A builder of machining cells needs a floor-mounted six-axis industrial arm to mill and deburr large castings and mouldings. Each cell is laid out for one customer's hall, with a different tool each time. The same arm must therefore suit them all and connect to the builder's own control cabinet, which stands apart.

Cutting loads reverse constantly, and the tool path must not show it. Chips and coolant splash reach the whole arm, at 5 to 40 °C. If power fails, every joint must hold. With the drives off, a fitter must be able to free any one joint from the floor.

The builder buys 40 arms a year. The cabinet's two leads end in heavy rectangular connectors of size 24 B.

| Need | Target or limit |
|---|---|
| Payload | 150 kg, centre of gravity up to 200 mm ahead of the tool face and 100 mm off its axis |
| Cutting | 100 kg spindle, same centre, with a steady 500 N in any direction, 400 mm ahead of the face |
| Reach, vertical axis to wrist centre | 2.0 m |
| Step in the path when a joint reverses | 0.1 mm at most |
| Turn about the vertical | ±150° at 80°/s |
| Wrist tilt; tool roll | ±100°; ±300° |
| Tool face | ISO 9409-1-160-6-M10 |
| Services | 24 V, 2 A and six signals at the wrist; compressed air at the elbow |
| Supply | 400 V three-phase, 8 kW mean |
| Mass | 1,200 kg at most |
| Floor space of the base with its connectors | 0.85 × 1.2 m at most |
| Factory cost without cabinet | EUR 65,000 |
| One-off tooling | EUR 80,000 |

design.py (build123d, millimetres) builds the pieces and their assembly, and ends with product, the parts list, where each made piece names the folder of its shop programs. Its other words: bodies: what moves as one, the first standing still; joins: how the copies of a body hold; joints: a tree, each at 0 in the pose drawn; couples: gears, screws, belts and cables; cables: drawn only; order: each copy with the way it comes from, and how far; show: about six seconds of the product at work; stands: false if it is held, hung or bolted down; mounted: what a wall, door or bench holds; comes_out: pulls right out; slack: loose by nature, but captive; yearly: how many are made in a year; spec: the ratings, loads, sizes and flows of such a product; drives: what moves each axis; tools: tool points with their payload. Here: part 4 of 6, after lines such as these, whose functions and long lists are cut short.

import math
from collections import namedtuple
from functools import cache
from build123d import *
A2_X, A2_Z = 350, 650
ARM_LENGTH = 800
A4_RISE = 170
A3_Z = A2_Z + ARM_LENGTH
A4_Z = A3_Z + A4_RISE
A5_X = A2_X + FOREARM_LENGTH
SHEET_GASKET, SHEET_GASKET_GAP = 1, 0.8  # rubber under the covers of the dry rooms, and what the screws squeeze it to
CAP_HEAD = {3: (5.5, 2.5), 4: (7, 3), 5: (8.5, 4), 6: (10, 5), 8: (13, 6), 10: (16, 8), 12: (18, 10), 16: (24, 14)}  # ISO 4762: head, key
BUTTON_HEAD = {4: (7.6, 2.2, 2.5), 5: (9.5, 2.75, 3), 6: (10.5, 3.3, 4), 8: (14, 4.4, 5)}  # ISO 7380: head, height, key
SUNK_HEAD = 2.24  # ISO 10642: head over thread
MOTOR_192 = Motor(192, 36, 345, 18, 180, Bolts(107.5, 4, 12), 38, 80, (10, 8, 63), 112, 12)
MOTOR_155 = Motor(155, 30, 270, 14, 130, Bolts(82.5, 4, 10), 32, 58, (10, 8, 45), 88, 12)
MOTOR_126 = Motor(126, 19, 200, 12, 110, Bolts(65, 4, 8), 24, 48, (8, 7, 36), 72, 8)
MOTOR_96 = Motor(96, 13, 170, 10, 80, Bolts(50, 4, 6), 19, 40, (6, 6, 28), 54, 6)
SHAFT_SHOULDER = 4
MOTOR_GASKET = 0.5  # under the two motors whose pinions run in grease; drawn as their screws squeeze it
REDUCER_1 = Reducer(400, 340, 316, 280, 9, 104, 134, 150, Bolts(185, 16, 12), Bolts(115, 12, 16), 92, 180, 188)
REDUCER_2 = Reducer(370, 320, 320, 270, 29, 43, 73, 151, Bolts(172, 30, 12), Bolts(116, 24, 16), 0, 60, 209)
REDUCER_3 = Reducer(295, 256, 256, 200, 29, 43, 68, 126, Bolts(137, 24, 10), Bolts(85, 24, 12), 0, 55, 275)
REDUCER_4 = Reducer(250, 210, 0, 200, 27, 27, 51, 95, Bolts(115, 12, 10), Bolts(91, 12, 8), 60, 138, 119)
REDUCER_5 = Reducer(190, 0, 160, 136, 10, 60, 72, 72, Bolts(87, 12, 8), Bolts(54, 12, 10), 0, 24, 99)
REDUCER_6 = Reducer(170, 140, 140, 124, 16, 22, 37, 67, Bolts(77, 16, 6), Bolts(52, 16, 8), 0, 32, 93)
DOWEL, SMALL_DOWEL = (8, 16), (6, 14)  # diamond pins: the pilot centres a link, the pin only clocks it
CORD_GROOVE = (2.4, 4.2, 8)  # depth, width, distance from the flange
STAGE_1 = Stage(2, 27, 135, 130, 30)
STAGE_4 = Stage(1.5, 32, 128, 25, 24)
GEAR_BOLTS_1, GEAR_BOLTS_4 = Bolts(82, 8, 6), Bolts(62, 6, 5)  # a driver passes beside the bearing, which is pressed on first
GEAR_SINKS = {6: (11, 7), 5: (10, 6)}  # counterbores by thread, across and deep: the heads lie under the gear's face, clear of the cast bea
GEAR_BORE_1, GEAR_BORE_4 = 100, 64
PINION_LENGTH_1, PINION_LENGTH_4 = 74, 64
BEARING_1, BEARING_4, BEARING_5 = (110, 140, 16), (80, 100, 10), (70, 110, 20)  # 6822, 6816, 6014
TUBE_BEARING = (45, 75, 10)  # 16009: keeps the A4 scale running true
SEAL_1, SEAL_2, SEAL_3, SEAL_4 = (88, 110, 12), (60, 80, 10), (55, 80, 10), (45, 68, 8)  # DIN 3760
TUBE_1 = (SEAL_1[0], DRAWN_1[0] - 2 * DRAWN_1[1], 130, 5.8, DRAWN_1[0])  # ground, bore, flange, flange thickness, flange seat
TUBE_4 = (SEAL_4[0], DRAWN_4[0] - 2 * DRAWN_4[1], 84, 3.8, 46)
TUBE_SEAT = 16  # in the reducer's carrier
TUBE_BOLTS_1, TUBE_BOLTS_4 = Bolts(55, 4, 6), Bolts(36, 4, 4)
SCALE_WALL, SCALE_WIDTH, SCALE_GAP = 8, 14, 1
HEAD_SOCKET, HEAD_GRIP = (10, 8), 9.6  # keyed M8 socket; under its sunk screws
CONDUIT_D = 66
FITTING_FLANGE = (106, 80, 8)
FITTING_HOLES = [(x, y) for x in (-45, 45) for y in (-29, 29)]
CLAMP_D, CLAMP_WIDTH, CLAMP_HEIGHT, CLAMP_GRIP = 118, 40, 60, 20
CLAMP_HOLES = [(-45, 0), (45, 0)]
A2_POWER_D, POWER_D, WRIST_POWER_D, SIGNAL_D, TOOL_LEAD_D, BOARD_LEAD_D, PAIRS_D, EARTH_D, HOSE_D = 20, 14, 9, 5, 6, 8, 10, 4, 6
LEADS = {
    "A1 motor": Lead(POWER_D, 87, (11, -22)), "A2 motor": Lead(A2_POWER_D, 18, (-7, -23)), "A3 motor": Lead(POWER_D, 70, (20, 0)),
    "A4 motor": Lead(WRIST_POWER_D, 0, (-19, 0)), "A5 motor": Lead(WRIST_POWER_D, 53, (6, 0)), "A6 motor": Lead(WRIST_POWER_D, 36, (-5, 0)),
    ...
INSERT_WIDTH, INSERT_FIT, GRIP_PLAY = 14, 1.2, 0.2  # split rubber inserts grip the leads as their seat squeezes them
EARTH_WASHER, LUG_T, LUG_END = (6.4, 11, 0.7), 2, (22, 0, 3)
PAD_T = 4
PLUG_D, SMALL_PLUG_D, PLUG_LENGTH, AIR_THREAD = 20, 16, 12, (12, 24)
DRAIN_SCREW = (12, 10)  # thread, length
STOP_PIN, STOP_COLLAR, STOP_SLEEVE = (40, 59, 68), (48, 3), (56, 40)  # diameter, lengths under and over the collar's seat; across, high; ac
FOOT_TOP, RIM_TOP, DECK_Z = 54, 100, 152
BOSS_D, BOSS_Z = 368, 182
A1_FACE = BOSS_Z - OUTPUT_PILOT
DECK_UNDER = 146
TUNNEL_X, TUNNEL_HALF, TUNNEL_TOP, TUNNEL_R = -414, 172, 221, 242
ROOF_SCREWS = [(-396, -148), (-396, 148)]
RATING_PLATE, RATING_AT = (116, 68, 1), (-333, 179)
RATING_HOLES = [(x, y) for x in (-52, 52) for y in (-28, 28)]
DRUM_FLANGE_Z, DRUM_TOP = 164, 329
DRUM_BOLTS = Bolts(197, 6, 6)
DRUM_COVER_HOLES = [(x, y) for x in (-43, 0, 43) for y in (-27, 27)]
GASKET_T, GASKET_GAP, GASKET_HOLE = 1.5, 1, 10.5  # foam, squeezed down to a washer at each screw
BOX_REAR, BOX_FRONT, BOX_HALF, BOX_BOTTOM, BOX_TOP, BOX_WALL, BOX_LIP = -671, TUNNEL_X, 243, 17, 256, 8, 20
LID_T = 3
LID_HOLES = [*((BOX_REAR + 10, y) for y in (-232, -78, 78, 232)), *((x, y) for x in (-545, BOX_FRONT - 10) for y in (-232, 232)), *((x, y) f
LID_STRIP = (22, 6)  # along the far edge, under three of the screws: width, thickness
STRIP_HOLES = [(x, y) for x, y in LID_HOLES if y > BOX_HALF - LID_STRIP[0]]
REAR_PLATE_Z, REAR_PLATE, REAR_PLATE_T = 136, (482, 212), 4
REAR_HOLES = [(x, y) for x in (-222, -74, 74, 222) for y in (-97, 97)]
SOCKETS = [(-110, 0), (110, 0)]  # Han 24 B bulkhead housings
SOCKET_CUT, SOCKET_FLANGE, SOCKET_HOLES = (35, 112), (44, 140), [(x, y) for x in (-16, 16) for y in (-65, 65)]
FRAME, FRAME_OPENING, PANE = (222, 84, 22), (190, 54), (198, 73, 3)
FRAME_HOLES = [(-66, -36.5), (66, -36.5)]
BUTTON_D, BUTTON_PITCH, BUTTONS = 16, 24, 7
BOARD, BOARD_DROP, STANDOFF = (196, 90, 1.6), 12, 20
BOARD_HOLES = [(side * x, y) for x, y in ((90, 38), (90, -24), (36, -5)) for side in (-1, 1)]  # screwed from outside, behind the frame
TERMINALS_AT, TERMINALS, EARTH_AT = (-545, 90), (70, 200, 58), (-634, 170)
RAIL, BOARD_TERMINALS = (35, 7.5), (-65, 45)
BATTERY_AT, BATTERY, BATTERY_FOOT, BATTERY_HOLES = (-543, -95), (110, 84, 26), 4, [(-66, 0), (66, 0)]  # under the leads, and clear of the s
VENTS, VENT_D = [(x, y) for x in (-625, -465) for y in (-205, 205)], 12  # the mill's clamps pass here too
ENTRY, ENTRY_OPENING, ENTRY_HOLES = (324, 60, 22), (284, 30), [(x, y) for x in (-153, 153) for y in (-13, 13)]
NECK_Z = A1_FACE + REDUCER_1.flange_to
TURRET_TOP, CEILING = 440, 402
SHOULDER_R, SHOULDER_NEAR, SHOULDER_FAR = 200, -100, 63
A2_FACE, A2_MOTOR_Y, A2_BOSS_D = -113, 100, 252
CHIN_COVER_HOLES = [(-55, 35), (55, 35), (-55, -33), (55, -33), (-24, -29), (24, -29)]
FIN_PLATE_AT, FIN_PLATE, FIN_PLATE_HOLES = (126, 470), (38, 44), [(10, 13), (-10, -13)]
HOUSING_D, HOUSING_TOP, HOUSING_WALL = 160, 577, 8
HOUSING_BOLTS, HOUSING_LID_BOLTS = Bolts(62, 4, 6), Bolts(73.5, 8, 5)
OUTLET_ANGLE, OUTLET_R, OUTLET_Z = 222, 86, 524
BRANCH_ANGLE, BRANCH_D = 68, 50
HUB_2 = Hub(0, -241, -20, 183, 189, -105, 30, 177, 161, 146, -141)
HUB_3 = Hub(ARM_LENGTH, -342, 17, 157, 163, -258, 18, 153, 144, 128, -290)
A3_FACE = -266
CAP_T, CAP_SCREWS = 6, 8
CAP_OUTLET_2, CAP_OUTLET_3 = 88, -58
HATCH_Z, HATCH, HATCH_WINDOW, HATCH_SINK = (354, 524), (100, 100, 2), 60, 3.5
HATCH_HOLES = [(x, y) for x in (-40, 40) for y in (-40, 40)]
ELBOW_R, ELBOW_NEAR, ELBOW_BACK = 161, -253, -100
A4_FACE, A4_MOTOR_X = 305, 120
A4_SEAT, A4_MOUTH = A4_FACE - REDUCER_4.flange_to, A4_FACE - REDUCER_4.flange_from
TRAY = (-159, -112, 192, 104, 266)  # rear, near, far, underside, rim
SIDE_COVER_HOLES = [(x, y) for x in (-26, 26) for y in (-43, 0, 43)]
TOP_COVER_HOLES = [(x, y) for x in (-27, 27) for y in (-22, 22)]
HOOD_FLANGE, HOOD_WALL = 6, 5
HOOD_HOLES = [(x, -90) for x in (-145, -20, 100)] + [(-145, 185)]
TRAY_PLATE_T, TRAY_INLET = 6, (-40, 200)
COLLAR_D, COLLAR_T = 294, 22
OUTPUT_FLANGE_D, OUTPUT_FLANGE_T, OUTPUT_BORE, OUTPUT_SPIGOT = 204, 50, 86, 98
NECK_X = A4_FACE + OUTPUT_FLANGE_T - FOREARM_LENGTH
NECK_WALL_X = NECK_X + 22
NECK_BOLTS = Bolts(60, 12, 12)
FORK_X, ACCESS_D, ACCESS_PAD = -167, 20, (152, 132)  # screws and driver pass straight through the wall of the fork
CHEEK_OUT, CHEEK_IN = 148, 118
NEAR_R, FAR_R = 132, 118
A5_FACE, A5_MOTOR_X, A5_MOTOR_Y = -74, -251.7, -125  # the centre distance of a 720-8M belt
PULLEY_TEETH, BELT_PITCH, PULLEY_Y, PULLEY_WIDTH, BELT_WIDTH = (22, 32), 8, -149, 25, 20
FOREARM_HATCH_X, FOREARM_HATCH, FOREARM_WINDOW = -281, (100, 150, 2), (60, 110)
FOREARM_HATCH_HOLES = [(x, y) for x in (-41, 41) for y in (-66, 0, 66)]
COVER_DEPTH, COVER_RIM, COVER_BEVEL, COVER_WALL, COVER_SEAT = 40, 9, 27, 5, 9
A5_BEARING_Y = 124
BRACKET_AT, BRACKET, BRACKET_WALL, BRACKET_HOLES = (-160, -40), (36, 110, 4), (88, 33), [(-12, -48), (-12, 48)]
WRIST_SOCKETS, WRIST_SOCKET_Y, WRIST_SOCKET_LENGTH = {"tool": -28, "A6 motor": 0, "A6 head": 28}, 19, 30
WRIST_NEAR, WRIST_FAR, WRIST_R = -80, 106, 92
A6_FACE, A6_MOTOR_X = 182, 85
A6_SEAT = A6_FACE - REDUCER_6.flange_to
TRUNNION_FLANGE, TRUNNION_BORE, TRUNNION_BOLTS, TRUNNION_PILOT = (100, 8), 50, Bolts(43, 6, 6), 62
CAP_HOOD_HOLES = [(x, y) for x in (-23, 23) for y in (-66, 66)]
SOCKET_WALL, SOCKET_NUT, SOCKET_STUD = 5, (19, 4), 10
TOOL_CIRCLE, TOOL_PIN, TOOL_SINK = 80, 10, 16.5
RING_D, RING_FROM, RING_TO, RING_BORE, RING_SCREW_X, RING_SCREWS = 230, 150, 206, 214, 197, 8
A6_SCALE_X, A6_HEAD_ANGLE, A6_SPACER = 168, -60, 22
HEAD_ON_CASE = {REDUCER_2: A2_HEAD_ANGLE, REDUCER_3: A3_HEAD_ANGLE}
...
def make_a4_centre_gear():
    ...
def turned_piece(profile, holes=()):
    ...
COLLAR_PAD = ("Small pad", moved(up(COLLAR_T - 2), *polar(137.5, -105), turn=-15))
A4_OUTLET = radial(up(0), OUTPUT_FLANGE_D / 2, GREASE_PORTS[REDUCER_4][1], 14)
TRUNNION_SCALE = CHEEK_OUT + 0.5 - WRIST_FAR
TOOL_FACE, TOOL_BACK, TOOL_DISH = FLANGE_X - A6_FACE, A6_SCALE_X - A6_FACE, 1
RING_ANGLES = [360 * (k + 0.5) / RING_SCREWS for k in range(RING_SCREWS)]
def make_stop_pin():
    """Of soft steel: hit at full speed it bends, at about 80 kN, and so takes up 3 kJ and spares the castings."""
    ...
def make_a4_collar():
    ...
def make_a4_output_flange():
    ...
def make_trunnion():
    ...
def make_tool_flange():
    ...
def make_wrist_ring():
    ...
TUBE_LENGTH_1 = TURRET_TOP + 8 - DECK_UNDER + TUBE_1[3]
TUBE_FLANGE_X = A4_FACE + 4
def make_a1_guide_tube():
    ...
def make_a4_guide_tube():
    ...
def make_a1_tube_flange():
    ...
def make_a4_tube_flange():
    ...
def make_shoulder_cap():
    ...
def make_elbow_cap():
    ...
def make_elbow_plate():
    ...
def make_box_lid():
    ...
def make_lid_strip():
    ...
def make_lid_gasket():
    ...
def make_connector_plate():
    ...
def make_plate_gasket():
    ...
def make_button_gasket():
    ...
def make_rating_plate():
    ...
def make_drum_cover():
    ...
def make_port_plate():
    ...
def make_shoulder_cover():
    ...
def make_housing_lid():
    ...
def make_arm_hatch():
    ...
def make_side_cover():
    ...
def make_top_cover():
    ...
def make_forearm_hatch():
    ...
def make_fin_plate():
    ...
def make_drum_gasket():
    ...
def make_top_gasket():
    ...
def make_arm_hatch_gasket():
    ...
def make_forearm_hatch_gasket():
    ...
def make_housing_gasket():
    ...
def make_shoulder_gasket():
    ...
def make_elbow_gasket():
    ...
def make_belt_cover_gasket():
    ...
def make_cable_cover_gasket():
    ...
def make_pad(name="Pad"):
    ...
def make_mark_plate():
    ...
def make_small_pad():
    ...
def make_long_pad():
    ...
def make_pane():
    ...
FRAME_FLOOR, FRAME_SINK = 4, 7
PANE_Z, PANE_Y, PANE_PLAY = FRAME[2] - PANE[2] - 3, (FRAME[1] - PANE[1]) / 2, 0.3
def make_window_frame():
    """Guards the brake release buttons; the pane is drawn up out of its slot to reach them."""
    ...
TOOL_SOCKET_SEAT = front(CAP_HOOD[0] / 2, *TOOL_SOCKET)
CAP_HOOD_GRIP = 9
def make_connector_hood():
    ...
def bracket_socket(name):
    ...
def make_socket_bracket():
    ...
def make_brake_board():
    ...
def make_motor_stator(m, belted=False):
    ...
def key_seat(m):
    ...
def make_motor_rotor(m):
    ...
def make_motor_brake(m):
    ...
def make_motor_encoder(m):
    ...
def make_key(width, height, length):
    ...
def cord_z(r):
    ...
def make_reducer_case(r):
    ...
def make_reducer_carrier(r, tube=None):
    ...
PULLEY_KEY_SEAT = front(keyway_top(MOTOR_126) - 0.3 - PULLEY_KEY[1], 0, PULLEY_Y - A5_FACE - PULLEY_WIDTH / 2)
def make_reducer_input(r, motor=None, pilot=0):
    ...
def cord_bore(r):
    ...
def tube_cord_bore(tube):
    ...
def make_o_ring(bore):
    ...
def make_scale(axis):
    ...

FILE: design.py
def make_conduit_clamp():
    with BuildPart() as clamp:
        with BuildSketch(near(CLAMP_WIDTH / 2)):
            with Locations((0, CLAMP_HEIGHT)):
                Circle(CLAMP_D / 2)
                Rectangle(CLAMP_D + 8, 14)
            with Locations((0, CLAMP_HEIGHT / 2)):
                Rectangle(CLAMP_D - 12, CLAMP_HEIGHT)
            with Locations((0, CLAMP_HEIGHT)):
                Circle(CONDUIT_D / 2 + 3, mode=Mode.SUBTRACT)
        extrude(amount=CLAMP_WIDTH)
        drill(cleared(spots(up(2 * CLAMP_HEIGHT), CLAMP_HOLES), 6, 2 * CLAMP_HEIGHT + 1, 11, 2 * CLAMP_HEIGHT - CLAMP_GRIP))
    return clamp.part


def make_socket():
    with BuildPart() as socket:
        block(Plane.XY, *SOCKET_FLANGE, 5, 4)
        block(Plane.XY, SOCKET_FLANGE[0] - 1, SOCKET_CUT[1] + 6, 28, 5)
        block(up(12), SOCKET_CUT[0] - 2, SOCKET_CUT[1] - 4, 20, 3, mode=Mode.SUBTRACT)
        block(down(0), SOCKET_CUT[0] - 2, SOCKET_CUT[1] - 4, 18, 4)
        drill(cleared(spots(up(5), SOCKET_HOLES), 4, 6))
    return socket.part


def make_terminal_rail():
    """EN 60715 top-hat rail."""
    half, length = [(13.5, 0), (13.5, RAIL[1] - 1), (RAIL[0] / 2, RAIL[1] - 1), (RAIL[0] / 2, RAIL[1]), (12.5, RAIL[1]), (12.5, 1)], TERMINALS[1] + 40
    with BuildPart() as rail:
        prism(near(length / 2), half + [(-x, z) for x, z in half[::-1]], length)
        drill(cleared(spots(up(1), TERMINAL_HOLES), 5, 2))
    return rail.part


def make_terminal_blocks():
    lip = RAIL[0] / 2
    half = [(lip, 0), (lip, -1), (lip - 0.5, -1), (lip, -3), (lip + 1.5, -3), (lip + 1.5, 0), (TERMINALS[0] / 2, 0), (TERMINALS[0] / 2, TERMINALS[2] - 10), (TERMINALS[0] / 2 - 10, TERMINALS[2])]
    with BuildPart() as blocks:
        prism(near(TERMINALS[1] / 2), half + [(-x, z) for x, z in half[::-1]], TERMINALS[1])
    return blocks.part


def make_button():
    with BuildPart() as button:
        block(Plane.XY, 18, 18, 14, 1)
        turned(Plane.XY, [(0, 14), (BUTTON_D / 2, 14), (BUTTON_D / 2, STANDOFF + PANEL_WALL + 9), (BUTTON_D / 2 - 2, STANDOFF + PANEL_WALL + 11), (0, STANDOFF + PANEL_WALL + 11)])
    return button.part


def make_release_battery():
    """A closed pack with its charger, on two feet."""
    length, width, height = BATTERY
    with BuildPart() as battery:
        block(Plane.XY, length, width, height, 4)
        block(Plane.XY, length + 40, 30, BATTERY_FOOT, 4)
        drill(cleared(spots(up(BATTERY_FOOT), BATTERY_HOLES), 5, BATTERY_FOOT + 1))
    return battery.part


def stud_part(d, length, profile, key=0):
    """Something that screws in by a stud below z = 0."""
    with BuildPart() as part:
        turned(Plane.XY, [(0, -length), (d / 2 - 0.5, -length), (d / 2, 0.5 - length), (d / 2, 0), *profile, (0, profile[-1][1])])
        if key:
            hexagon(down(profile[-1][1]), key, 0.7 * key, Mode.SUBTRACT)
    return part.part


def hexagon(plane, across, height, mode=Mode.ADD):
    prism(plane, [polar(across / math.sqrt(3), 60 * k) for k in range(6)], height, mode=mode)


def make_buffer(b):
    """Polyurethane on a steel plate with a stud; one solid."""
    return stud_part(b.thread, b.length, [(b.d / 2, 0), (b.d / 2, b.height - 3), (b.d / 2 - 3, b.height)])


def make_drain_screw():
    return stud_part(*DRAIN_SCREW, [(DRAIN_SCREW[0] / 2 - 0.5, 0.5)], 6)


def make_blanking_cap(d, length, across, height):
    return stud_part(d, length, [(across / 2, 0), (across / 2, height - 3), (across / 2 - 2, height)], d / 2)


def make_grommet(d, bore=0):
    """Pushed into a hole below z = 0."""
    over, inner = (d + INSERT_FIT / 2) / 2, bore / 2
    return turned_piece([(inner, -8), (d / 2 - 1, -8), (over, -6), (over, 0), (d / 2 + 2, 0), (d / 2 + 2, 1.5), (inner, 1.5)])


def make_plug(d):
    return stud_part(d, PLUG_LENGTH, [(d / 2 + 6, 0), (d / 2 + 6, 4), (d / 2 + 5, 5)], d / 2)


def make_lock_nut():
    with BuildPart() as nut:
        hexagon(Plane.XY, *SOCKET_NUT)
        rod(Plane.XY, 16, 0, SOCKET_NUT[1], mode=Mode.SUBTRACT)
    return nut.part


def make_coupling(d, stud, length):
    with BuildPart() as coupling:
        add(stud_part(d, stud, [(9, 0), (9, length * 0.45), (7.5, length * 0.5), (7.5, length - 1), (6.5, length)]))
        hexagon(Plane.XY, 21, length * 0.25)
        rod(Plane.XY, HOSE_D, -stud, length, mode=Mode.SUBTRACT)
    return coupling.part


def make_gland():
    with BuildPart() as gland:
        add(stud_part(PLUG_D, PLUG_LENGTH, [(11, 0), (11, 18), (8, 22)]))
        hexagon(Plane.XY, 24, 5)
        hexagon(up(9), 24, 8)
        rod(Plane.XY, POWER_D + 0.4, -PLUG_LENGTH, 22, mode=Mode.SUBTRACT)
    return gland.part


def make_tube_grommet():
    r, over = TUBE_1[1] / 2, (TUBE_1[1] + INSERT_FIT) / 2
    return turned_piece([(r - 4, -10), (r - 1, -10), (over, -8), (over, 0), (r + 5, 0), (r + 5, 2), (r + 2, 4), (r - 4, 4)])


def make_insert(bore, lanes):
    with BuildPart() as insert:
        with BuildSketch():
            Circle((bore + INSERT_FIT) / 2)
            for name, place in lanes.items():
                with Locations(place):
                    Circle((LEADS[name].d + GRIP_PLAY) / 2, mode=Mode.SUBTRACT)
        extrude(amount=INSERT_WIDTH / 2, both=True)
    return insert.part


def make_cable_entry():
    return plate(centred(*ENTRY[:2]), ENTRY[2], 4, ENTRY_HOLES, 5, [(-lead.entry, 0, lead.d + GRIP_PLAY) for lead in LEADS.values() if lead.entry is not None])


def make_vent():
    r, wall = (VENT_D + INSERT_FIT) / 2, BOX_FLOOR - BOX_BOTTOM
    return turned_piece([(0, -wall - 4), (r - 2, -wall - 4), (r + 1, -wall - 1), (r + 1, -wall), (r, -wall), (r, 0), (r + 3, 0), (r + 3, 2), (0, 3)])


def make_earth_lug():
    with BuildPart() as lug:
        rod(Plane.XY, 12, 0, LUG_T, bore=6.4)
        prism(Plane.XY, rectangle(5, 12, -3, 3), LUG_T)
        prism(Plane.XY, rectangle(12, LUG_END[0], -3, 3), 2 * LUG_END[2])
    return lug.part


def make_standoff():
    with BuildPart() as standoff:
        hexagon(Plane.XY, 5.5, STANDOFF)
        rod(Plane.XY, 3, 0, STANDOFF, mode=Mode.SUBTRACT)
    return standoff.part


@cache
def make_screw(kind, d, length):
    tip = min(0.6, 0.12 * d)
    shank = [(0, -length), (d / 2 - tip, -length), (d / 2, tip - length)]
    if kind == "ISO4762":
        (head, key), top = CAP_HEAD[d], d
        profile = [(d / 2, 0), (head / 2, 0), (head / 2, 0.9 * d), (head / 2 - 0.09 * d, d)]
    elif kind == "ISO7380":
        head, top, key = BUTTON_HEAD[d]
        profile = [(d / 2, 0), (head / 2, 0), (head / 2, 0.15 * top), (0.45 * head, 0.4 * top), (0.35 * head, 0.75 * top), (0.2 * head, top)]
    else:
        top, key = 0, CAP_HEAD[d][1] - 0.5
        profile = [(d / 2, (1 - SUNK_HEAD) * d / 2), (SUNK_HEAD * d / 2, 0)]
    with BuildPart() as screw:
        turned(Plane.XY, [*shank, *profile, (0, top)])
        hexagon(down(top), key, 0.55 * d if kind == "ISO4762" else 0.35 * d, Mode.SUBTRACT)
    return screw.part


# ================================================================ where each copy stands, and the order in which it goes in
ARM_FRAME, ELBOW_FRAME, WRIST_FRAME = Pos(A2_X, 0, A2_Z), Pos(A2_X, 0, A3_Z), Pos(A5_X, 0, A4_Z)
FRAMES = {
    "base": Location(), "turret": Location(), "A1 gear": Location(), "A1 rotor": Location(), "A2 rotor": Location(), "lower arm": ARM_FRAME,
    "elbow": ELBOW_FRAME, "A3 rotor": ELBOW_FRAME, "A4 gear": ELBOW_FRAME, "A4 rotor": ELBOW_FRAME,
    "forearm": WRIST_FRAME, "A5 input": WRIST_FRAME, "A5 rotor": WRIST_FRAME, "wrist": WRIST_FRAME, "A6 rotor": WRIST_FRAME, "flange": WRIST_FRAME, "pane": Location(),
    "shoulder swivel": ARM_FRAME, "elbow swivel": ARM_FRAME,
}
PLACES, BODIES, JOINS, SCREWS = {}, {body: [] for body in FRAMES}, [], {}
SCREW_KINDS = {"Cap screw": "ISO4762", "Black screw": "ISO4762", "Button screw": "ISO7380", "Sunk screw": "ISO10642", "Ring screw": "ISO10642", "Earth screw": "ISO4762"}


def copy(body, piece, plane=Plane.XY, frame=None):
    PLACES.setdefault(piece, []).append(FRAMES[frame or body] * plane.location)
    BODIES[body].append(f"{piece}-{len(PLACES[piece])}")
    return BODIES[body][-1]


def put(names, way=None, travel=0, path=None):
    if path:
        return [{"put": names, "path": path}]
    return [{"put": names, "from": [round(v, 4) for v in way], "travel": travel} if way else {"put": names}]


def fit(body, piece, planes, travel=80, side=1, frame=None, join=None, path=None):
    """Copies on these planes, each coming in along its plane's normal."""
    steps = {}
    for plane in planes if isinstance(planes, list) else [planes]:
        name = copy(body, piece, plane, frame)
        steps.setdefault(tuple(round(side * v, 4) + 0 for v in plane.z_dir), []).append(name)
        JOINS.extend([name, other, how] for other, how in join or ())
    return [step for way, names in steps.items() for step in put(names, way, travel, path)]


def screws(body, kind, d, length, planes, grip, travel=None, frame=None, path=None):
    """Screws into the faces at these planes, through parts that are grip thick."""
    piece = f"{kind} M{d}x{length}{' with thread lock' * (kind != 'Earth screw')}"
    SCREWS[piece] = (SCREW_KINDS[kind], d, length)
    return fit(body, piece, [moved(p, z=grip) for p in planes], travel or length + 20, frame=frame, path=path)


def group(name, steps, way=None, travel=0, path=None):
    return [{"group": name, "steps": steps}, *put(["@" + name], way, travel, path)]


def cover(body, piece, seat, holes, thickness, d=6, length=12):
    return fit(body, piece, seat) + screws(body, "Button screw", d, length, spots(seat, holes), thickness)


def on_gasket(seat):
    return moved(seat, z=SHEET_GASKET_GAP)


def tight_cover(body, piece, gasket_piece, seat, *fixing):
    return fit(body, gasket_piece, seat) + cover(body, piece, on_gasket(seat), *fixing)


def cheek_cover(piece, seat, r):
    return (fit("forearm", f"{piece} gasket", seat) + fit("forearm", piece, on_gasket(seat))
            + screws("forearm", "Black screw", 5, 16, spots(on_gasket(seat), cover_points(r)), COVER_SEAT, 60))


def pads(body, listed, frame=None):
    return [step for name, seat in listed for step in fit(body, name, seat, 30, frame=frame) + screws(body, "Sunk screw", 4, 10, pad_screws(name, seat), PAD_T, frame=frame)]


def reading_head(body, seat, spacer=0):
    steps = fit(body, "Spacer", head_screws(seat), 40) if spacer else []
    return steps + fit(body, "Reading head", moved(seat, z=spacer), 60) + screws(body, "Cap screw", 4, 40 if spacer else 16, head_screws(seat), HEAD_GRIP + spacer)


def sealed_cover(piece, gasket_piece, seat, holes, thickness, screwed_later=()):
    return (fit("base", gasket_piece, seat) + fit("base", "Washer M5", spots(seat, holes), 20)
            + cover("base", piece, moved(seat, z=GASKET_GAP), [at for at in holes if at not in screwed_later], thickness, 5))


def earth(body, seat, travel=40):
    lug = moved(seat, z=EARTH_WASHER[2])
    return fit(body, "Serrated washer", seat, travel) + fit(body, "Earth lug", lug, travel) + screws(body, "Earth screw", 6, 10, [lug], LUG_T, travel)


def fitting(body, piece, seat, across, heading, swivel=None):
    """With the insert that grips the harness, which runs out of the seat (1) or into it (-1)."""
    name = copy(swivel or body, piece, seat)
    unit = [name, copy(body, "Swivel flange", seat)] if swivel else [name]
    insert = fit(swivel or body, "Conduit insert", Plane(seat.offset(10).origin, across, seat.z_dir * heading), 25, -heading, join=[(name, "press")])
    return group(name.lower(), put(unit) + insert, seat.z_dir, 150) + screws(body, "Button screw", 6, 16, spots(seat, FITTING_HOLES), FITTING_FLANGE[2])


def clamp(body, seat):
    return fit(body, "Conduit clamp", seat, 150) + screws(body, "Black screw", 6, 30, spots(seat, CLAMP_HOLES), CLAMP_GRIP, 140)


def motor(name, m, body, rotor_body, seat, turn=0, stator="stator"):
    """A motor with its key; its shaft points into the seat."""
    plane = flipped(seat)
    shaft = moved(plane, turn=turn)
    unit = [copy(body, f"{name} {stator}", plane), copy(rotor_body, f"{name} rotor", shaft), copy(body, f"{name} brake", plane), copy(body, f"{name} encoder", plane)]
    key = Plane(shaft.location * key_seat(m).location)
    return put(unit) + fit(rotor_body, f"Key {m.shaft}", key, 30, join=[(unit[1], "press")])


def reducer(axis, output, case_body, carrier_body, input_body, frame):
    return [copy(case_body, f"{axis} reducer case", output, frame), copy(carrier_body, f"{axis} reducer carrier", output, frame), copy(input_body, f"{axis} reducer input", output, frame)]


def pin(body, seat, size, pressed_in, frame=None):
    return fit(body, "Diamond pin {}x{}".format(*size), moved(seat, z=-size[1] / 2), 30, frame=frame, join=[(pressed_in, "press")])


def dowel(body, output, r, carrier, frame=None):
    return pin(body, dowel_seat(output, r), dowel_size(r), carrier, frame)


def o_ring(piece, body, plane, frame=None):
    return [{"put": [copy(body, piece, plane, frame)], "in_place": "opened"}]


def port_ring(body, output, r, frame=None):
    return fit(body, "Port O-ring", moved(grease_port(output, r), z=-CORD_GROOVE[0] / 2), 20, frame=frame)


def wiper(body, axis, face, housing, travel):
    return fit(body, f"A{axis} wiper", wiper_seat(face, axis).plane, travel, join=[(housing, "press")])


def wrist_socket(name):
    return Plane(BRACKET_SEAT.location * bracket_socket(name).location)


def bearing(name, seat, outer_body, outer_in, inner_body, inner_on, travel=60):
    """The outer ring is set in retaining compound, the inner ring pressed on."""
    rings = [copy(outer_body, f"{name} outer ring", seat), copy(inner_body, f"{name} inner ring", seat, outer_body)]
    JOINS.extend([[rings[0], outer_in, "glue"], [rings[1], inner_on, "press"]])
    return put(rings, seat.z_dir, travel)


def centre_gear(axis, seat, *its_bearing):
    """It takes its bearing while it lies flat on the anvil, so that no press force passes through the reducer."""
    body = f"{axis} gear"
    gear = copy(body, f"{axis} centre gear", seat)
    return group(f"{axis} wheel", put([gear]) + bearing(*its_bearing, body, gear), seat.z_dir, 80)


def pinion_on(axis, m, seat, length, turn, washer, screw_length):
    shaft, body = moved(flipped(seat), turn=turn), f"{axis} rotor"
    end = moved(shaft, z=SHAFT_SHOULDER + length)
    return (fit(body, f"{axis} pinion", moved(shaft, z=SHAFT_SHOULDER), length + 20) + fit(body, f"End washer {m.tip_thread}", end, 20)
            + screws(body, "Cap screw", m.tip_thread, screw_length, [end], washer))


def end_screw(body, seat, travel=36):
    return fit(body, "End washer 8", seat, travel) + screws(body, "Button screw", 8, 16, [seat], WASHER_4[2], travel)


X, Y, Z = Vector(1, 0, 0), Vector(0, 1, 0), Vector(0, 0, 1)
A1_OUTPUT = down(A1_FACE)
A1_GEAR_SEAT = up(A1_FACE + REDUCER_1.input_to)
A2_HEAD, A3_HEAD = (head_at(moved(output, z=-r.nose), r.out_d, HEAD_ON_CASE[r]) for output, r in ((A2_OUTPUT, REDUCER_2), (A3_OUTPUT, REDUCER_3)))
A1_MOTOR_PLACE = moved(A1_MOTOR_SEAT, z=MOTOR_GASKET, turn=-90)
A4_MOTOR_PLACE = moved(A4_MOTOR_SEAT, z=MOTOR_GASKET)
A6_MOTOR_PLACE = moved(A6_MOTOR_SEAT, turn=180)
A4_GEAR_SEAT = rear(A4_FACE - REDUCER_4.input_to, 0, A4_RISE)
A4_FLANGE_SEAT = moved(A4_OUTPUT, z=OUTPUT_FLANGE_T)
TUBE_4_SEAT = moved(A4_AXIS, z=TUBE_FLANGE_X)
SHOULDER_FITTING = moved(on_gasket(cap_seat(HUB_2)), 0, CAP_OUTLET_2, CAP_T, 180)
ELBOW_FITTING = moved(on_gasket(cap_seat(HUB_3)), 0, CAP_OUTLET_3, CAP_T)
TRAY_FITTING = moved(rear(TRAY[0], *TRAY_INLET), z=TRAY_PLATE_T)
BOARD_PLACE = near(BOARD_SEAT.origin.Y + STANDOFF + BOARD[2], BOARD_SEAT.origin.X, BOARD_SEAT.origin.Z)
PANE_PLACE = moved(WINDOW_SEAT, 0, PANE_Y, PANE_Z)
SOCKET_SEATS = spots(moved(REAR_SEAT, z=GASKET_GAP + REAR_PLATE_T), SOCKETS)
TOOL_PLUG = Plane(CAP_HOOD_SEAT.location * TOOL_SOCKET_SEAT.location)
TRUNNION_INSERT = near(WRIST_FAR + 2)
A6_GROMMET = rear(A6_MOTOR_X + 1, *A6_LEAD_WAY)
OUTLET_ACROSS, BRANCH_ACROSS = Vector(polar(1, OUTLET_ANGLE - 90)), Vector(polar(1, BRANCH_ANGLE + 90))
WASHER_1, WASHER_4 = (13, 44, 4), (8.4, 32, 3)


def mesh_turn(stage, toward_pinion, toward_wheel, hand=1):
    """How far a pinion is turned so that its teeth stand in the gaps of a wheel whose first tooth is at 0."""
    wheel_phase = toward_pinion * stage.wheel / 360 % 1
    return toward_wheel + hand * (0.5 - wheel_phase) * 360 / stage.pinion


def direction_in(plane, point):
    local = plane.to_local_coords(Vector(point))
    return math.degrees(math.atan2(local.Y, local.X))


TURN_1 = mesh_turn(STAGE_1, direction_in(A1_GEAR_SEAT, A1_MOTOR_SEAT.origin), direction_in(flipped(A1_MOTOR_PLACE), A1_GEAR_SEAT.origin))
TURN_4 = mesh_turn(STAGE_4, direction_in(A4_GEAR_SEAT, A4_MOTOR_SEAT.origin), direction_in(flipped(A4_MOTOR_SEAT), A4_GEAR_SEAT.origin))

BASE_STEPS = [
    *put([copy("base", "Base")]),
    *fit("base", "Drum", Plane.XY, 300), *screws("base", "Cap screw", 6, 20, ring(up(DECK_Z), DRUM_BOLTS, 0), DRUM_FLANGE_Z - DECK_Z, 200),
    *reading_head("base", A1_HEAD), *fit("base", "Lead grommet", up(BOSS_Z, *A1_LEAD_WAY), 200, join=[("Base-1", "press")]),
    *fit("base", "Stop pin", STOP_PIN_SEAT, 100), *end_screw("base", STOP_KEEPER_SEAT, 90),
    *fit("base", "Stop sleeve", moved(STOP_PIN_SEAT, z=STOP_PIN[2] - STOP_SLEEVE[1]), 60, join=[("Stop pin-1", "press")]),
    *earth("base", BASE_EARTH_SEAT, 170),
    # The guide tube goes in before the turret: it leads the reducer down within 0.2, so that the scale clears its head
    *group("A1 tube", [  # both tubes are welded from the end face, in a chamfer, and dressed flush; the chamfer is not drawn
        *put([copy("base", "A1 tube flange", up(DECK_UNDER - TUBE_1[3]))]),
        *fit("base", "A1 guide tube", up(DECK_UNDER - TUBE_1[3]), 30, join=[("A1 tube flange-1", "weld")]),
    ], -Z, 470),
    *screws("base", "Cap screw", 6, 20, ring(down(DECK_UNDER), TUBE_BOLTS_1), TUBE_1[3], 180),
    *clamp("base", HARNESS_GUIDE_SEAT),  # this one only guides the bare harness, which twists in the tube above it
]
TURRET_STEPS = [
    *group("turret", [
        *put([copy("turret", "Turret")]),
        *fit("turret", "V-ring", up(DRUM_TOP), 90, -1, join=[("Turret-1", "press")]),
        *group("A1 gearing", [
            *put(reducer("A1", A1_OUTPUT, "turret", "base", "A1 gear", "base")),
            *o_ring("A1 O-ring", "turret", moved(A1_OUTPUT, z=cord_z(REDUCER_1))), *o_ring("A1 tube O-ring", "base", moved(A1_OUTPUT, z=-TUBE_SEAT / 2)),
            *dowel("base", A1_OUTPUT, REDUCER_1, "A1 reducer carrier-1"), *port_ring("base", A1_OUTPUT, REDUCER_1),
            *fit("turret", "A1 scale", moved(A1_OUTPUT, z=-REDUCER_1.nose - SCALE_WIDTH), 40, join=[("A1 reducer case-1", "glue")]),
            *centre_gear("A1", A1_GEAR_SEAT, "Bearing 6822", up(CEILING), "turret", "Turret-1"),
            *screws("A1 gear", "Cap screw", 6, 35, ring(A1_GEAR_SEAT, GEAR_BOLTS_1), STAGE_1.width - GEAR_SINKS[6][1]),
        ], -Z, 220),
        *screws("turret", "Cap screw", 12, 50, ring(down(NECK_Z), REDUCER_1.case_bolts), REDUCER_1.flange_to - REDUCER_1.flange_from, 160),
        *pads("turret", TURRET_PADS), *cover("turret", "Fin plate", FIN_PLATE_SEAT, FIN_PLATE_HOLES, LID_T),
    ], Z, 320),
    *screws("base", "Cap screw", 16, 55, ring(down(A1_FACE), REDUCER_1.out_bolts), A1_FACE - DECK_UNDER, 220),
    *fit("turret", "Seal 88x110", up(TURRET_TOP - SEAL_1[2]), 60, join=[("Turret-1", "press")]),
    *fit("base", "Tube grommet", [down(DECK_UNDER - TUBE_1[3]), up(DECK_UNDER - TUBE_1[3] + TUBE_LENGTH_1)], 20, join=[("A1 guide tube-1", "press")]),
    *fit("turret", "Gasket 155", A1_MOTOR_SEAT, 40), *earth("turret", TURRET_EARTH_SEAT),
    *group("A1 motor", motor("Motor 155", MOTOR_155, "turret", "A1 rotor", A1_MOTOR_PLACE, TURN_1) + pinion_on("A1", MOTOR_155, A1_MOTOR_PLACE, PINION_LENGTH_1, TURN_1, WASHER_1[2], 40), Z, 520),
    *screws("turret", "Cap screw", 10, 30, ring(A1_MOTOR_PLACE, MOTOR_155.bolts), MOTOR_155.flange, 320),
    *fit("turret", "Cable housing", Plane.XY, 450), *screws("turret", "Cap screw", 6, 20, ring(up(TURRET_TOP), HOUSING_BOLTS), HOUSING_FLANGE, 180),
    *group("A2 gearing", [
        *put(reducer("A2", A2_OUTPUT, "turret", "lower arm", "A2 rotor", "turret")),
        *o_ring("A2 O-ring", "turret", moved(A2_OUTPUT, z=cord_z(REDUCER_2))),
        *fit("lower arm", "A2 scale", moved(A2_OUTPUT, z=2 - REDUCER_2.nose), 50, frame="turret", join=[("A2 reducer carrier-1", "glue")]),
        *dowel("lower arm", A2_OUTPUT, REDUCER_2, "A2 reducer carrier-1", "turret"), *fit("lower arm", "Grease plug", A2_OUTPUT, 30, frame="turret"),
    ], -Y, 320),
    *screws("turret", "Cap screw", 12, 50, ring(A2_CASE_SEAT, REDUCER_2.case_bolts), REDUCER_2.flange_to - REDUCER_2.flange_from, 120),
    *reading_head("turret", A2_HEAD), *fit("turret", "Lead grommet", A2_LEAD_WAY, join=[("Turret-1", "press")], path=[[0, 0, -14], [0, -90, 0]]),
    *wiper("turret", 2, near(SHOULDER_NEAR, A2_X, A2_Z), "Turret-1", 160),
    *fit("turret", "Seal 60x80", moved(A2_MOTOR_SEAT, z=-8 - SEAL_2[2]), 60, join=[("Turret-1", "press")]),
    *group("A2 motor", motor("Motor 192", MOTOR_192, "turret", "A2 rotor", A2_MOTOR_SEAT, 180), Y, 260),
    *screws("turret", "Cap screw", 12, 35, ring(A2_MOTOR_SEAT, MOTOR_192.bolts), MOTOR_192.flange, 380),
    *fit("turret", "Buffer 80", A2_BUFFER_SEAT, 30), *fit("turret", "Grease plug", TURRET_PLUGS, 30),
    *cover("turret", "Shoulder cover", CHIN_SEAT, CHIN_COVER_HOLES, LID_T),
]
ARM_STEPS = [
    *group("lower arm", [*put([copy("lower arm", "Lower arm")]), *fit("lower arm", "Buffer 60", A2_STOP_SEAT, 30), *pads("lower arm", LOWER_ARM_PADS)], -Y, 400),
    *screws("lower arm", "Cap screw", 16, 55, output_screws(near(A2_FACE), REDUCER_2), A2_FACE - HUB_2.wall_y, 240),
    *earth("lower arm", ARM_EARTH_SEAT, 200),
]
ELBOW_STEPS = [
    *group("elbow", [
        *put([copy("elbow", "Elbow housing")]),
        *group("A3 gearing", [
            *put(reducer("A3", A3_OUTPUT, "elbow", "lower arm", "A3 rotor", "elbow")),
            *o_ring("A3 O-ring", "elbow", moved(A3_OUTPUT, z=cord_z(REDUCER_3))),
            *fit("lower arm", "A3 scale", moved(A3_OUTPUT, z=2 - REDUCER_3.nose), 50, frame="elbow", join=[("A3 reducer carrier-1", "glue")]),
            *dowel("lower arm", A3_OUTPUT, REDUCER_3, "A3 reducer carrier-1", "elbow"), *fit("lower arm", "Grease plug", A3_OUTPUT, 30, frame="elbow"),
        ], -Y, 300),
        *screws("elbow", "Cap screw", 10, 45, ring(A3_CASE_SEAT, REDUCER_3.case_bolts), REDUCER_3.flange_to - REDUCER_3.flange_from, 110),
        *reading_head("elbow", A3_HEAD), *wiper("elbow", 3, near(ELBOW_NEAR), "Elbow housing-1", 60),
        *fit("elbow", "Seal 55x80", moved(A3_MOTOR_SEAT, z=-8 - SEAL_3[2]), 220, join=[("Elbow housing-1", "press")]),
        *group("A3 motor", motor("Motor 155", MOTOR_155, "elbow", "A3 rotor", A3_MOTOR_SEAT, 180), Y, 260),
        *screws("elbow", "Cap screw", 10, 30, ring(A3_MOTOR_SEAT, MOTOR_155.bolts), MOTOR_155.flange, 320),
        *group("A4 gearing", [
            *put(reducer("A4", A4_OUTPUT, "elbow", "forearm", "A4 gear", "elbow")),
            *o_ring("A4 O-ring", "elbow", moved(A4_OUTPUT, z=cord_z(REDUCER_4))), *o_ring("A4 tube O-ring", "forearm", moved(A4_OUTPUT, z=-TUBE_SEAT / 2), "elbow"),
            *dowel("forearm", A4_OUTPUT, REDUCER_4, "A4 reducer carrier-1", "elbow"),
            *centre_gear("A4", A4_GEAR_SEAT, "Bearing 6816", rear(A4_BEARING_X + BEARING_4[2], 0, A4_RISE), "elbow", "Elbow housing-1"),
            *screws("A4 gear", "Cap screw", 5, 30, ring(A4_GEAR_SEAT, GEAR_BOLTS_4), STAGE_4.width - GEAR_SINKS[5][1]),
        ], X, 160),
        *fit("elbow", "A4 collar", moved(A4_AXIS, z=A4_MOUTH), 60),
        *screws("elbow", "Cap screw", 10, 60, ring(moved(A4_AXIS, z=A4_MOUTH), REDUCER_4.case_bolts), COLLAR_T),
        *pads("elbow", [(COLLAR_PAD[0], Plane(moved(A4_AXIS, z=A4_MOUTH).location * COLLAR_PAD[1].location)), *ELBOW_PADS]),
        *group("A4 tube", [
            *put([copy("forearm", "A4 tube flange", TUBE_4_SEAT, "elbow")]),
            *fit("forearm", "A4 guide tube", flipped(moved(TUBE_4_SEAT, z=TUBE_4[3])), 30, frame="elbow", join=[("A4 tube flange-1", "weld")]),
        ], X, 230),
        *screws("forearm", "Cap screw", 4, 12, ring(TUBE_4_SEAT, TUBE_BOLTS_4), TUBE_4[3], frame="elbow"),
        *fit("elbow", "Seal 45x68", moved(A4_REAR, z=-SEAL_4[2] - TUBE_BEARING[2] - 1), 320, join=[("Elbow housing-1", "press")]),
        *bearing("Bearing 16009", moved(A4_REAR, z=-TUBE_BEARING[2]), "elbow", "Elbow housing-1", "forearm", "A4 guide tube-1", 320),
        *fit("forearm", "A4 scale", moved(A4_REAR, z=1), 320, frame="elbow", join=[("A4 guide tube-1", "glue")]),
        *reading_head("elbow", A4_HEAD),
        *fit("elbow", "Gasket 126", A4_MOTOR_SEAT, 320),

        *group("A4 motor", motor("Motor 126", MOTOR_126, "elbow", "A4 rotor", A4_MOTOR_PLACE, TURN_4) + pinion_on("A4", MOTOR_126, A4_MOTOR_PLACE, PINION_LENGTH_4, TURN_4, WASHER_4[2], 35), -X, 380),
        *screws("elbow", "Cap screw", 8, 25, ring(A4_MOTOR_PLACE, MOTOR_126.bolts), MOTOR_126.flange, 320),
        *port_ring("forearm", A4_OUTPUT, REDUCER_4, "elbow"),
        *group("A4 output", [
            *put([copy("forearm", "A4 output flange", A4_OUTPUT, "elbow")]),
            *pin("forearm", moved(A4_FLANGE_SEAT, 0, NECK_BOLTS.r, turn=90), DOWEL, "A4 output flange-1", "elbow"),
        ], X, 60),
        *screws("forearm", "Cap screw", 8, 65, output_screws(A4_OUTPUT, REDUCER_4), OUTPUT_FLANGE_T, frame="elbow"),
        *fit("forearm", "Drain screw", Plane(A4_OUTPUT.location * A4_OUTLET.offset(-1).location), 30, frame="elbow"),
        *fit("elbow", "Bright plug", BRIGHT_PLUGS, 25), *fit("elbow", "Black plug", BLACK_PLUGS, 25), *fit("elbow", "Buffer 50", A3_BUFFER_SEATS, 25),
        *fit("elbow", "Bright cap", SIDE_CAP_SEAT, 25), *screws("elbow", "Button screw", 5, 8, BARREL_SCREW_SEATS, 0),
        *cover("elbow", "Side cover", SIDE_COVER_SEAT, SIDE_COVER_HOLES, LID_T), *tight_cover("elbow", "Top cover", "Top gasket", TOP_COVER_SEAT, TOP_COVER_HOLES, LID_T),
    ], Y, 400),
    *screws("lower arm", "Cap screw", 12, 45, output_screws(near(A3_FACE, 0, ARM_LENGTH), REDUCER_3), A3_FACE - HUB_3.wall_y, 170),
]
FOREARM_STEPS = [
    *group("forearm", [
        *put([copy("forearm", "Forearm")]),
        *fit("forearm", "Neck insert", Plane((NECK_WALL_X - INSERT_WIDTH / 2, 0, 0), Z, X), 40, -1, join=[("Forearm-1", "press")]),
    ], X, 100),
    *screws("forearm", "Cap screw", NECK_BOLTS.d, 40, neck_screws(front(NECK_X)), NECK_WALL_X - NECK_X, 380),
    *fit("forearm", "Blind grommet", neck_screws(front(FORK_X)), 40, join=[("Forearm-1", "press")]),
    *group("A5 motor", motor("Motor 126", MOTOR_126, "forearm", "A5 rotor", A5_MOTOR_SEAT, stator="belt stator"), Y, 360),
    *fit("forearm", "Washer M8", BELT_SLOTS, 20), *screws("forearm", "Cap screw", 8, 35, BELT_SLOTS, 1.6),
    *group("wrist", [
        *put([copy("wrist", "Wrist body")]),
        *group("A6 gearing", [*put(reducer("A6", A6_OUTPUT, "wrist", "flange", "A6 rotor", "wrist")), *dowel("flange", A6_OUTPUT, REDUCER_6, "A6 reducer carrier-1")], X, 100),
        *screws("wrist", "Cap screw", 6, 25, ring(front(A6_SEAT), REDUCER_6.case_bolts), REDUCER_6.flange_to - REDUCER_6.flange_from),
        *fit("wrist", "Lead grommet", A6_GROMMET, 200, join=[("Wrist body-1", "press")]),
        *group("A6 motor", motor("Motor 96", MOTOR_96, "wrist", "A6 rotor", A6_MOTOR_PLACE), -X, 240),
        *screws("wrist", "Cap screw", 6, 20, ring(A6_MOTOR_SEAT, MOTOR_96.bolts), MOTOR_96.flange, 210),
        *reading_head("wrist", A6_HEAD, A6_SPACER),
        *group("flange", [*put([copy("flange", "Tool flange", A6_OUTPUT)]), *fit("flange", "A6 scale", front(A6_SCALE_X), 40, -1, join=[("Tool flange-1", "glue")])], X, 60),
        *screws("flange", "Black screw", 8, 25, ring(A6_OUTPUT, REDUCER_6.out_bolts), TOOL_FACE - TOOL_SINK),
        *group("ring", [*put([copy("flange", "Wrist ring", front(RING_FROM))]), *wiper("flange", 6, rear(RING_FROM), "Wrist ring-1", 30)], X, 80),
        *screws("flange", "Ring screw", 4, 20, [radial(front(0), RING_D / 2 - 0.3, a, RING_SCREW_X) for a in RING_ANGLES], 0),
        *group("connector hood", [
            *put([copy("wrist", "Connector hood", CAP_HOOD_SEAT)]), *fit("wrist", "Tool socket", TOOL_PLUG, 20),
            *fit("wrist", "Socket nut", flipped(moved(TOOL_PLUG, z=-SOCKET_WALL)), path=[[-14, 0, 0], [0, 0, -40]]),
        ], Z, 60),
        *screws("wrist", "Black screw", 4, 16, spots(CAP_HOOD_SEAT, CAP_HOOD_HOLES), CAP_HOOD_GRIP, 50),
    ], X, 280),
    *group("A5 gearing", [*put(reducer("A5", A5_OUTPUT, "forearm", "wrist", "A5 input", "wrist")), *dowel("wrist", A5_OUTPUT, REDUCER_5, "A5 reducer carrier-1")], -Y, 120),
    *screws("wrist", "Cap screw", 10, 75, ring(near(A5_FACE), REDUCER_5.out_bolts), REDUCER_5.length - 12, 130),
    *fit("wrist", "Trunnion", far(WRIST_FAR)), *screws("wrist", "Cap screw", 6, 20, ring(far(WRIST_FAR), TRUNNION_BOLTS), TRUNNION_FLANGE[1], 80),
    *bearing("Bearing 6014", far(A5_BEARING_Y), "forearm", "Forearm-1", "wrist", "Trunnion-1"),
    *screws("forearm", "Cap screw", 8, 25, ring(A5_CASE_SEAT, REDUCER_5.case_bolts), REDUCER_5.flange_to - REDUCER_5.flange_from),
    *fit("wrist", "A5 scale", far(WRIST_FAR + TRUNNION_SCALE), 40, join=[("Trunnion-1", "glue")]),
    *reading_head("forearm", A5_HEAD), *fit("wrist", "Trunnion insert", TRUNNION_INSERT, 90, -1, join=[("Trunnion-1", "press")]),
    *group("wrist sockets", [
        *put([copy("forearm", "Socket bracket", BRACKET_SEAT)]),
        *(step for name in WRIST_SOCKETS for step in fit("forearm", "Wrist motor socket" if name == "A6 motor" else "Wrist signal socket", wrist_socket(name), 30)),
        *fit("forearm", "Socket nut", [flipped(moved(wrist_socket(name), z=-SOCKET_WALL)) for name in WRIST_SOCKETS], 30),
    ], Y, 60),
    *screws("forearm", "Cap screw", 4, 10, spots(BRACKET_SEAT, BRACKET_HOLES), BRACKET[2], 50),
    *fit("A5 rotor", "Motor pulley", moved(near(PULLEY_Y, A5_MOTOR_X), turn=180), 70), *end_screw("A5 rotor", near(PULLEY_Y - PULLEY_WIDTH, A5_MOTOR_X)),
    *fit("A5 input", "Pulley key", Plane(A5_OUTPUT.location * PULLEY_KEY_SEAT.location), 14, join=[("A5 reducer input-1", "press")]),
    *fit("A5 input", "Reducer pulley", moved(near(PULLEY_Y), turn=180), 50), *end_screw("A5 input", near(PULLEY_Y - PULLEY_WIDTH)),
    {"put": [copy("forearm", "Belt", near(PULLEY_Y - (PULLEY_WIDTH - BELT_WIDTH) / 2))], "in_place": "wound"},
    *pads("forearm", FOREARM_PADS),
]
COVER_STEPS = [
    *cheek_cover("Belt cover", near(-CHEEK_OUT), NEAR_R), *cheek_cover("Cable cover", flipped(near(CHEEK_OUT)), FAR_R),
    *tight_cover("forearm", "Forearm hatch", "Forearm hatch gasket", FOREARM_HATCH_SEAT, FOREARM_HATCH_HOLES, FOREARM_HATCH[2]),
    *fit("elbow", "Cable gland", A3_GLAND_SEAT, 200), *earth("elbow", ELBOW_EARTH_SEAT, 200), *fit("elbow", "Air coupling", AIR_OUTLET_SEAT, 40),
    # Hood and rear plate are bedded in sealant, which is not drawn
    *fit("elbow", "Motor hood", Plane.XY, 100), *screws("elbow", "Button screw", 6, 16, spots(TRAY_RIM, HOOD_HOLES), HOOD_FLANGE, 80),
    *fit("elbow", "Elbow plate", TRAY_END), *screws("elbow", "Button screw", 5, 12, TRAY_SCREWS, TRAY_PLATE_T),
    *fitting("elbow", "Conduit elbow 90", TRAY_FITTING, Y, -1), *clamp("elbow", CLAMP_2_SEAT),
    *(step for seat in HATCH_SEATS for step in tight_cover("lower arm", "Arm hatch", "Arm hatch gasket", seat, HATCH_HOLES, HATCH[2])),
    *tight_cover("lower arm", "Shoulder cap", "Shoulder gasket", cap_seat(HUB_2), cap_points(HUB_2), CAP_T, 6, 16),
    *fitting("lower arm", "Conduit elbow 72", SHOULDER_FITTING, X, -1, "shoulder swivel"),
    *tight_cover("lower arm", "Elbow cap", "Elbow gasket", cap_seat(HUB_3), cap_points(HUB_3), CAP_T, 6, 16),
    *fitting("lower arm", "Conduit elbow 72", ELBOW_FITTING, X, 1, "elbow swivel"),
    *fit("turret", "Branch insert", Plane(BRANCH_SEAT.offset(-5).origin, BRANCH_ACROSS, BRANCH_SEAT.z_dir), 20, join=[("Cable housing-1", "press")]),
    *tight_cover("turret", "Housing lid", "Housing gasket", up(HOUSING_TOP), ring_points(HOUSING_LID_BOLTS), LID_T, 5),
    *fitting("turret", "Conduit fitting", OUTLET_SEAT, OUTLET_ACROSS, 1), *clamp("turret", CLAMP_1_SEAT),
    *tight_cover("base", "Drum cover", "Drum gasket", DRUM_COVER_SEAT, DRUM_COVER_HOLES, LID_T),
    *fit("base", "Port plate", PORT_SEATS, 30), *fit("base", "Port cap", [moved(p, 0, 4, LID_T) for p in PORT_SEATS], 30),
    *fit("base", "Grease plug", A1_OUTLET, 30), *fit("base", "Black cap", SPARE_SEAT, 30), *screws("base", "Button screw", 5, 8, spots(up(TUNNEL_TOP), ROOF_SCREWS), 0),
    *screws("base", "Cap screw", 8, 12, [POST_TOP], 0), *fit("base", "Air coupling", AIR_SEAT, 40),
    *cover("base", "Rating plate", RATING_SEAT, RATING_HOLES, RATING_PLATE[2], 4, 8),
]
BOX_STEPS = [
    *put([copy("base", "Connection box")], -X, 100), *screws("base", "Cap screw", 8, 20, TUNNEL_SCREWS, BOX_FRONT_WALL, 300),
    *fit("base", "Vent", spots(up(BOX_FLOOR), VENTS), 260, join=[("Connection box-1", "press")]),
    *fit("base", "Cable entry", ENTRY_SEAT, path=[[-30, 0, 0], [0, 0, 260]]), *screws("base", "Cap screw", 5, 30, spots(ENTRY_SEAT, ENTRY_HOLES), ENTRY[2], 300),
    *fit("base", "Terminal rail", TERMINAL_SEAT, 260), *screws("base", "Button screw", 5, 8, spots(TERMINAL_SEAT, TERMINAL_HOLES), 1, 260),
    *fit("base", "Terminal blocks", moved(TERMINAL_SEAT, z=RAIL[1]), 260, join=[("Terminal rail-1", "snap")]),
    *fit("base", "Release battery", BATTERY_SEAT, 260), *screws("base", "Button screw", 5, 12, spots(BATTERY_SEAT, BATTERY_HOLES), BATTERY_FOOT, 260),
    *earth("base", EARTH_SEAT, 260),
    *group("brake board", [
        *put([copy("base", "Brake board", BOARD_PLACE)]),
        *fit("base", "Release button", spots(moved(BOARD_PLACE, z=BOARD[2]), [(x, BOARD_DROP) for x in BUTTON_X]), 30, join=[("Brake board-1", "solder")]),
        *fit("base", "Standoff", spots(BOARD_SEAT, BOARD_HOLES), 30, -1), *screws("base", "Cap screw", 3, 8, spots(BOARD_SEAT, BOARD_HOLES), STANDOFF + BOARD[2]),
    ], path=[[0, 70, 0], [0, 0, 140]]),
    *screws("base", "Sunk screw", 3, 20, BOARD_SCREWS, -0.2),
    *sealed_cover("Connector plate", "Plate gasket", REAR_SEAT, REAR_HOLES, REAR_PLATE_T),
    *fit("base", "Power inlet", SOCKET_SEATS[0]), *fit("base", "Signal socket", SOCKET_SEATS[1]), *screws("base", "Cap screw", 4, 10, [p for seat in SOCKET_SEATS for p in spots(seat, SOCKET_HOLES)], 5, 50),
    *sealed_cover("Box lid", "Lid gasket", LID_SEAT, LID_HOLES, LID_T, STRIP_HOLES), *cover("base", "Lid strip", moved(LID_SEAT, z=GASKET_GAP + LID_T), STRIP_HOLES, LID_STRIP[1], 5, 20),
    *fit("base", "Button gasket", WINDOW_SEAT, 30), *fit("base", "Window frame", WINDOW_SEAT), *screws("base", "Black screw", 4, 25, spots(WINDOW_SEAT, FRAME_HOLES), FRAME[2] - FRAME_SINK),
    *put([copy("pane", "Pane", PANE_PLACE)], Z, 100),
]


def placed(piece, shape):
    return [place * shape for place in PLACES[piece]]


def placed_screws(piece):
    return placed(piece, make_screw(*SCREWS[piece]))


if __name__ == "__main__":
    assembly = Compound(children=[
        *placed("Base", make_base()),  # Base
        *placed("Drum", make_drum()),  # Drum
        *placed("Connection box", make_box()),  # Connection box
        *placed("Turret", make_turret()),  # Turret
        *placed("Cable housing", make_cable_housing()),  # Cable housing
        *placed("Lower arm", make_lower_arm()),  # Lower arm
        *placed("Elbow housing", make_elbow()),  # Elbow housing
        *placed("Motor hood", make_hood()),  # Motor hood
        *placed("Forearm", make_forearm()),  # Forearm
        *placed("Belt cover", make_belt_cover()),  # Belt cover
        *placed("Cable cover", make_cable_cover()),  # Cable cover
        *placed("Wrist body", make_wrist_body()),  # Wrist body
        *placed("A1 pinion", make_a1_pinion()),  # A1 pinion
        *placed("A1 centre gear", make_a1_centre_gear()),  # A1 centre gear
        *placed("A4 pinion", make_a4_pinion()),  # A4 pinion
        *placed("A4 centre gear", make_a4_centre_gear()),  # A4 centre gear
        *placed("A4 collar", make_a4_collar()),  # A4 collar
        *placed("A4 output flange", make_a4_output_flange()),  # A4 output flange
        *placed("Trunnion", make_trunnion()),  # Trunnion
        *placed("Tool flange", make_tool_flange()),  # Tool flange
        *placed("Wrist ring", make_wrist_ring()),  # Wrist ring
        *placed("Stop pin", make_stop_pin()),  # Stop pin
        *placed("A1 guide tube", make_a1_guide_tube()),  # A1 guide tube
        *placed("A1 tube flange", make_a1_tube_flange()),  # A1 tube flange
        *placed("A4 guide tube", make_a4_guide_tube()),  # A4 guide tube
        *placed("A4 tube flange", make_a4_tube_flange()),  # A4 tube flange
        *placed("Pad", make_pad()),  # Pad
        *placed("Mark plate", make_mark_plate()),  # Mark plate
        *placed("Small pad", make_small_pad()),  # Small pad
        *placed("Long pad", make_long_pad()),  # Long pad
        *placed("Port plate", make_port_plate()),  # Port plate
        *placed("Shoulder cap", make_shoulder_cap()),  # Shoulder cap
        *placed("Elbow cap", make_elbow_cap()),  # Elbow cap
        *placed("Elbow plate", make_elbow_plate()),  # Elbow plate
        *placed("Box lid", make_box_lid()),  # Box lid
        *placed("Lid strip", make_lid_strip()),  # Lid strip
        *placed("Drum cover", make_drum_cover()),  # Drum cover
        *placed("Shoulder cover", make_shoulder_cover()),  # Shoulder cover
        *placed("Housing lid", make_housing_lid()),  # Housing lid
        *placed("Arm hatch", make_arm_hatch()),  # Arm hatch
        *placed("Side cover", make_side_cover()),  # Side cover
        *placed("Top cover", make_top_cover()),  # Top cover
        *placed("Forearm hatch", make_forearm_hatch()),  # Forearm hatch
        *placed("Fin plate", make_fin_plate()),  # Fin plate
        *placed("Connector plate", make_connector_plate()),  # Connector plate
        *placed("Rating plate", make_rating_plate()),  # Rating plate
        *placed("Lid gasket", make_lid_gasket()),  # Lid gasket
        *placed("Plate gasket", make_plate_gasket()),  # Plate gasket
        *placed("Button gasket", make_button_gasket()),  # Button gasket
        *placed("Drum gasket", make_drum_gasket()),  # Drum gasket
        *placed("Housing gasket", make_housing_gasket()),  # Housing gasket
        *placed("Shoulder gasket", make_shoulder_gasket()),  # Shoulder gasket
        *placed("Elbow gasket", make_elbow_gasket()),  # Elbow gasket
        *placed("Arm hatch gasket", make_arm_hatch_gasket()),  # Arm hatch gasket
        *placed("Top gasket", make_top_gasket()),  # Top gasket
        *placed("Forearm hatch gasket", make_forearm_hatch_gasket()),  # Forearm hatch gasket
        *placed("Belt cover gasket", make_belt_cover_gasket()),  # Belt cover gasket
        *placed("Cable cover gasket", make_cable_cover_gasket()),  # Cable cover gasket
        *placed("Pane", make_pane()),  # Pane
        *placed("Window frame", make_window_frame()),  # Window frame
        *placed("Connector hood", make_connector_hood()),  # Connector hood
        *placed("Socket bracket", make_socket_bracket()),  # Socket bracket
        *placed("Brake board", make_brake_board()),  # Brake board
        *placed("Motor 192 stator", make_motor_stator(MOTOR_192)),  # Motor 192 stator
        *placed("Motor 192 rotor", make_motor_rotor(MOTOR_192)),  # Motor 192 rotor
        *placed("Motor 192 brake", make_motor_brake(MOTOR_192)),  # Motor 192 brake
        *placed("Motor 192 encoder", make_motor_encoder(MOTOR_192)),  # Motor 192 encoder
        *placed("Key 38", make_key(*MOTOR_192.key)),  # Key 38
        *placed("Motor 155 stator", make_motor_stator(MOTOR_155)),  # Motor 155 stator
        *placed("Motor 155 rotor", make_motor_rotor(MOTOR_155)),  # Motor 155 rotor
        *placed("Motor 155 brake", make_motor_brake(MOTOR_155)),  # Motor 155 brake
        *placed("Motor 155 encoder", make_motor_encoder(MOTOR_155)),  # Motor 155 encoder
        *placed("Key 32", make_key(*MOTOR_155.key)),  # Key 32
        *placed("Motor 126 stator", make_motor_stator(MOTOR_126)),  # Motor 126 stator
        *placed("Motor 126 rotor", make_motor_rotor(MOTOR_126)),  # Motor 126 rotor
        *placed("Motor 126 brake", make_motor_brake(MOTOR_126)),  # Motor 126 brake
        *placed("Motor 126 encoder", make_motor_encoder(MOTOR_126)),  # Motor 126 encoder
        *placed("Key 24", make_key(*MOTOR_126.key)),  # Key 24
        *placed("Motor 96 stator", make_motor_stator(MOTOR_96)),  # Motor 96 stator
        *placed("Motor 96 rotor", make_motor_rotor(MOTOR_96)),  # Motor 96 rotor
        *placed("Motor 96 brake", make_motor_brake(MOTOR_96)),  # Motor 96 brake
        *placed("Motor 96 encoder", make_motor_encoder(MOTOR_96)),  # Motor 96 encoder
        *placed("Key 19", make_key(*MOTOR_96.key)),  # Key 19
        *placed("Motor 126 belt stator", make_motor_stator(MOTOR_126, True)),  # Motor 126 belt stator
        *placed("A1 reducer case", make_reducer_case(REDUCER_1)),  # A1 reducer case
        *placed("A1 reducer carrier", make_reducer_carrier(REDUCER_1, TUBE_1)),  # A1 reducer carrier
        *placed("A1 reducer input", make_reducer_input(REDUCER_1, pilot=GEAR_BORE_1)),  # A1 reducer input
        *placed("A1 scale", make_scale(1)),  # A1 scale
        *placed("A1 O-ring", make_o_ring(cord_bore(REDUCER_1))),  # A1 O-ring
        *placed("A1 tube O-ring", make_o_ring(tube_cord_bore(TUBE_1))),  # A1 tube O-ring
        *placed("A2 reducer case", make_reducer_case(REDUCER_2)),  # A2 reducer case
        *placed("A2 reducer carrier", make_reducer_carrier(REDUCER_2)),  # A2 reducer carrier
        *placed("A2 reducer input", make_reducer_input(REDUCER_2, MOTOR_192)),  # A2 reducer input
        *placed("A2 scale", make_scale(2)),  # A2 scale
        *placed("A2 O-ring", make_o_ring(cord_bore(REDUCER_2))),  # A2 O-ring
        *placed("A3 reducer case", make_reducer_case(REDUCER_3)),  # A3 reducer case
        *placed("A3 reducer carrier", make_reducer_carrier(REDUCER_3)),  # A3 reducer carrier
        *placed("A3 reducer input", make_reducer_input(REDUCER_3, MOTOR_155)),  # A3 reducer input
        *placed("A3 scale", make_scale(3)),  # A3 scale
        *placed("A3 O-ring", make_o_ring(cord_bore(REDUCER_3))),  # A3 O-ring
        *placed("A4 reducer case", make_reducer_case(REDUCER_4)),  # A4 reducer case
        *placed("A4 reducer carrier", make_reducer_carrier(REDUCER_4, TUBE_4)),  # A4 reducer carrier
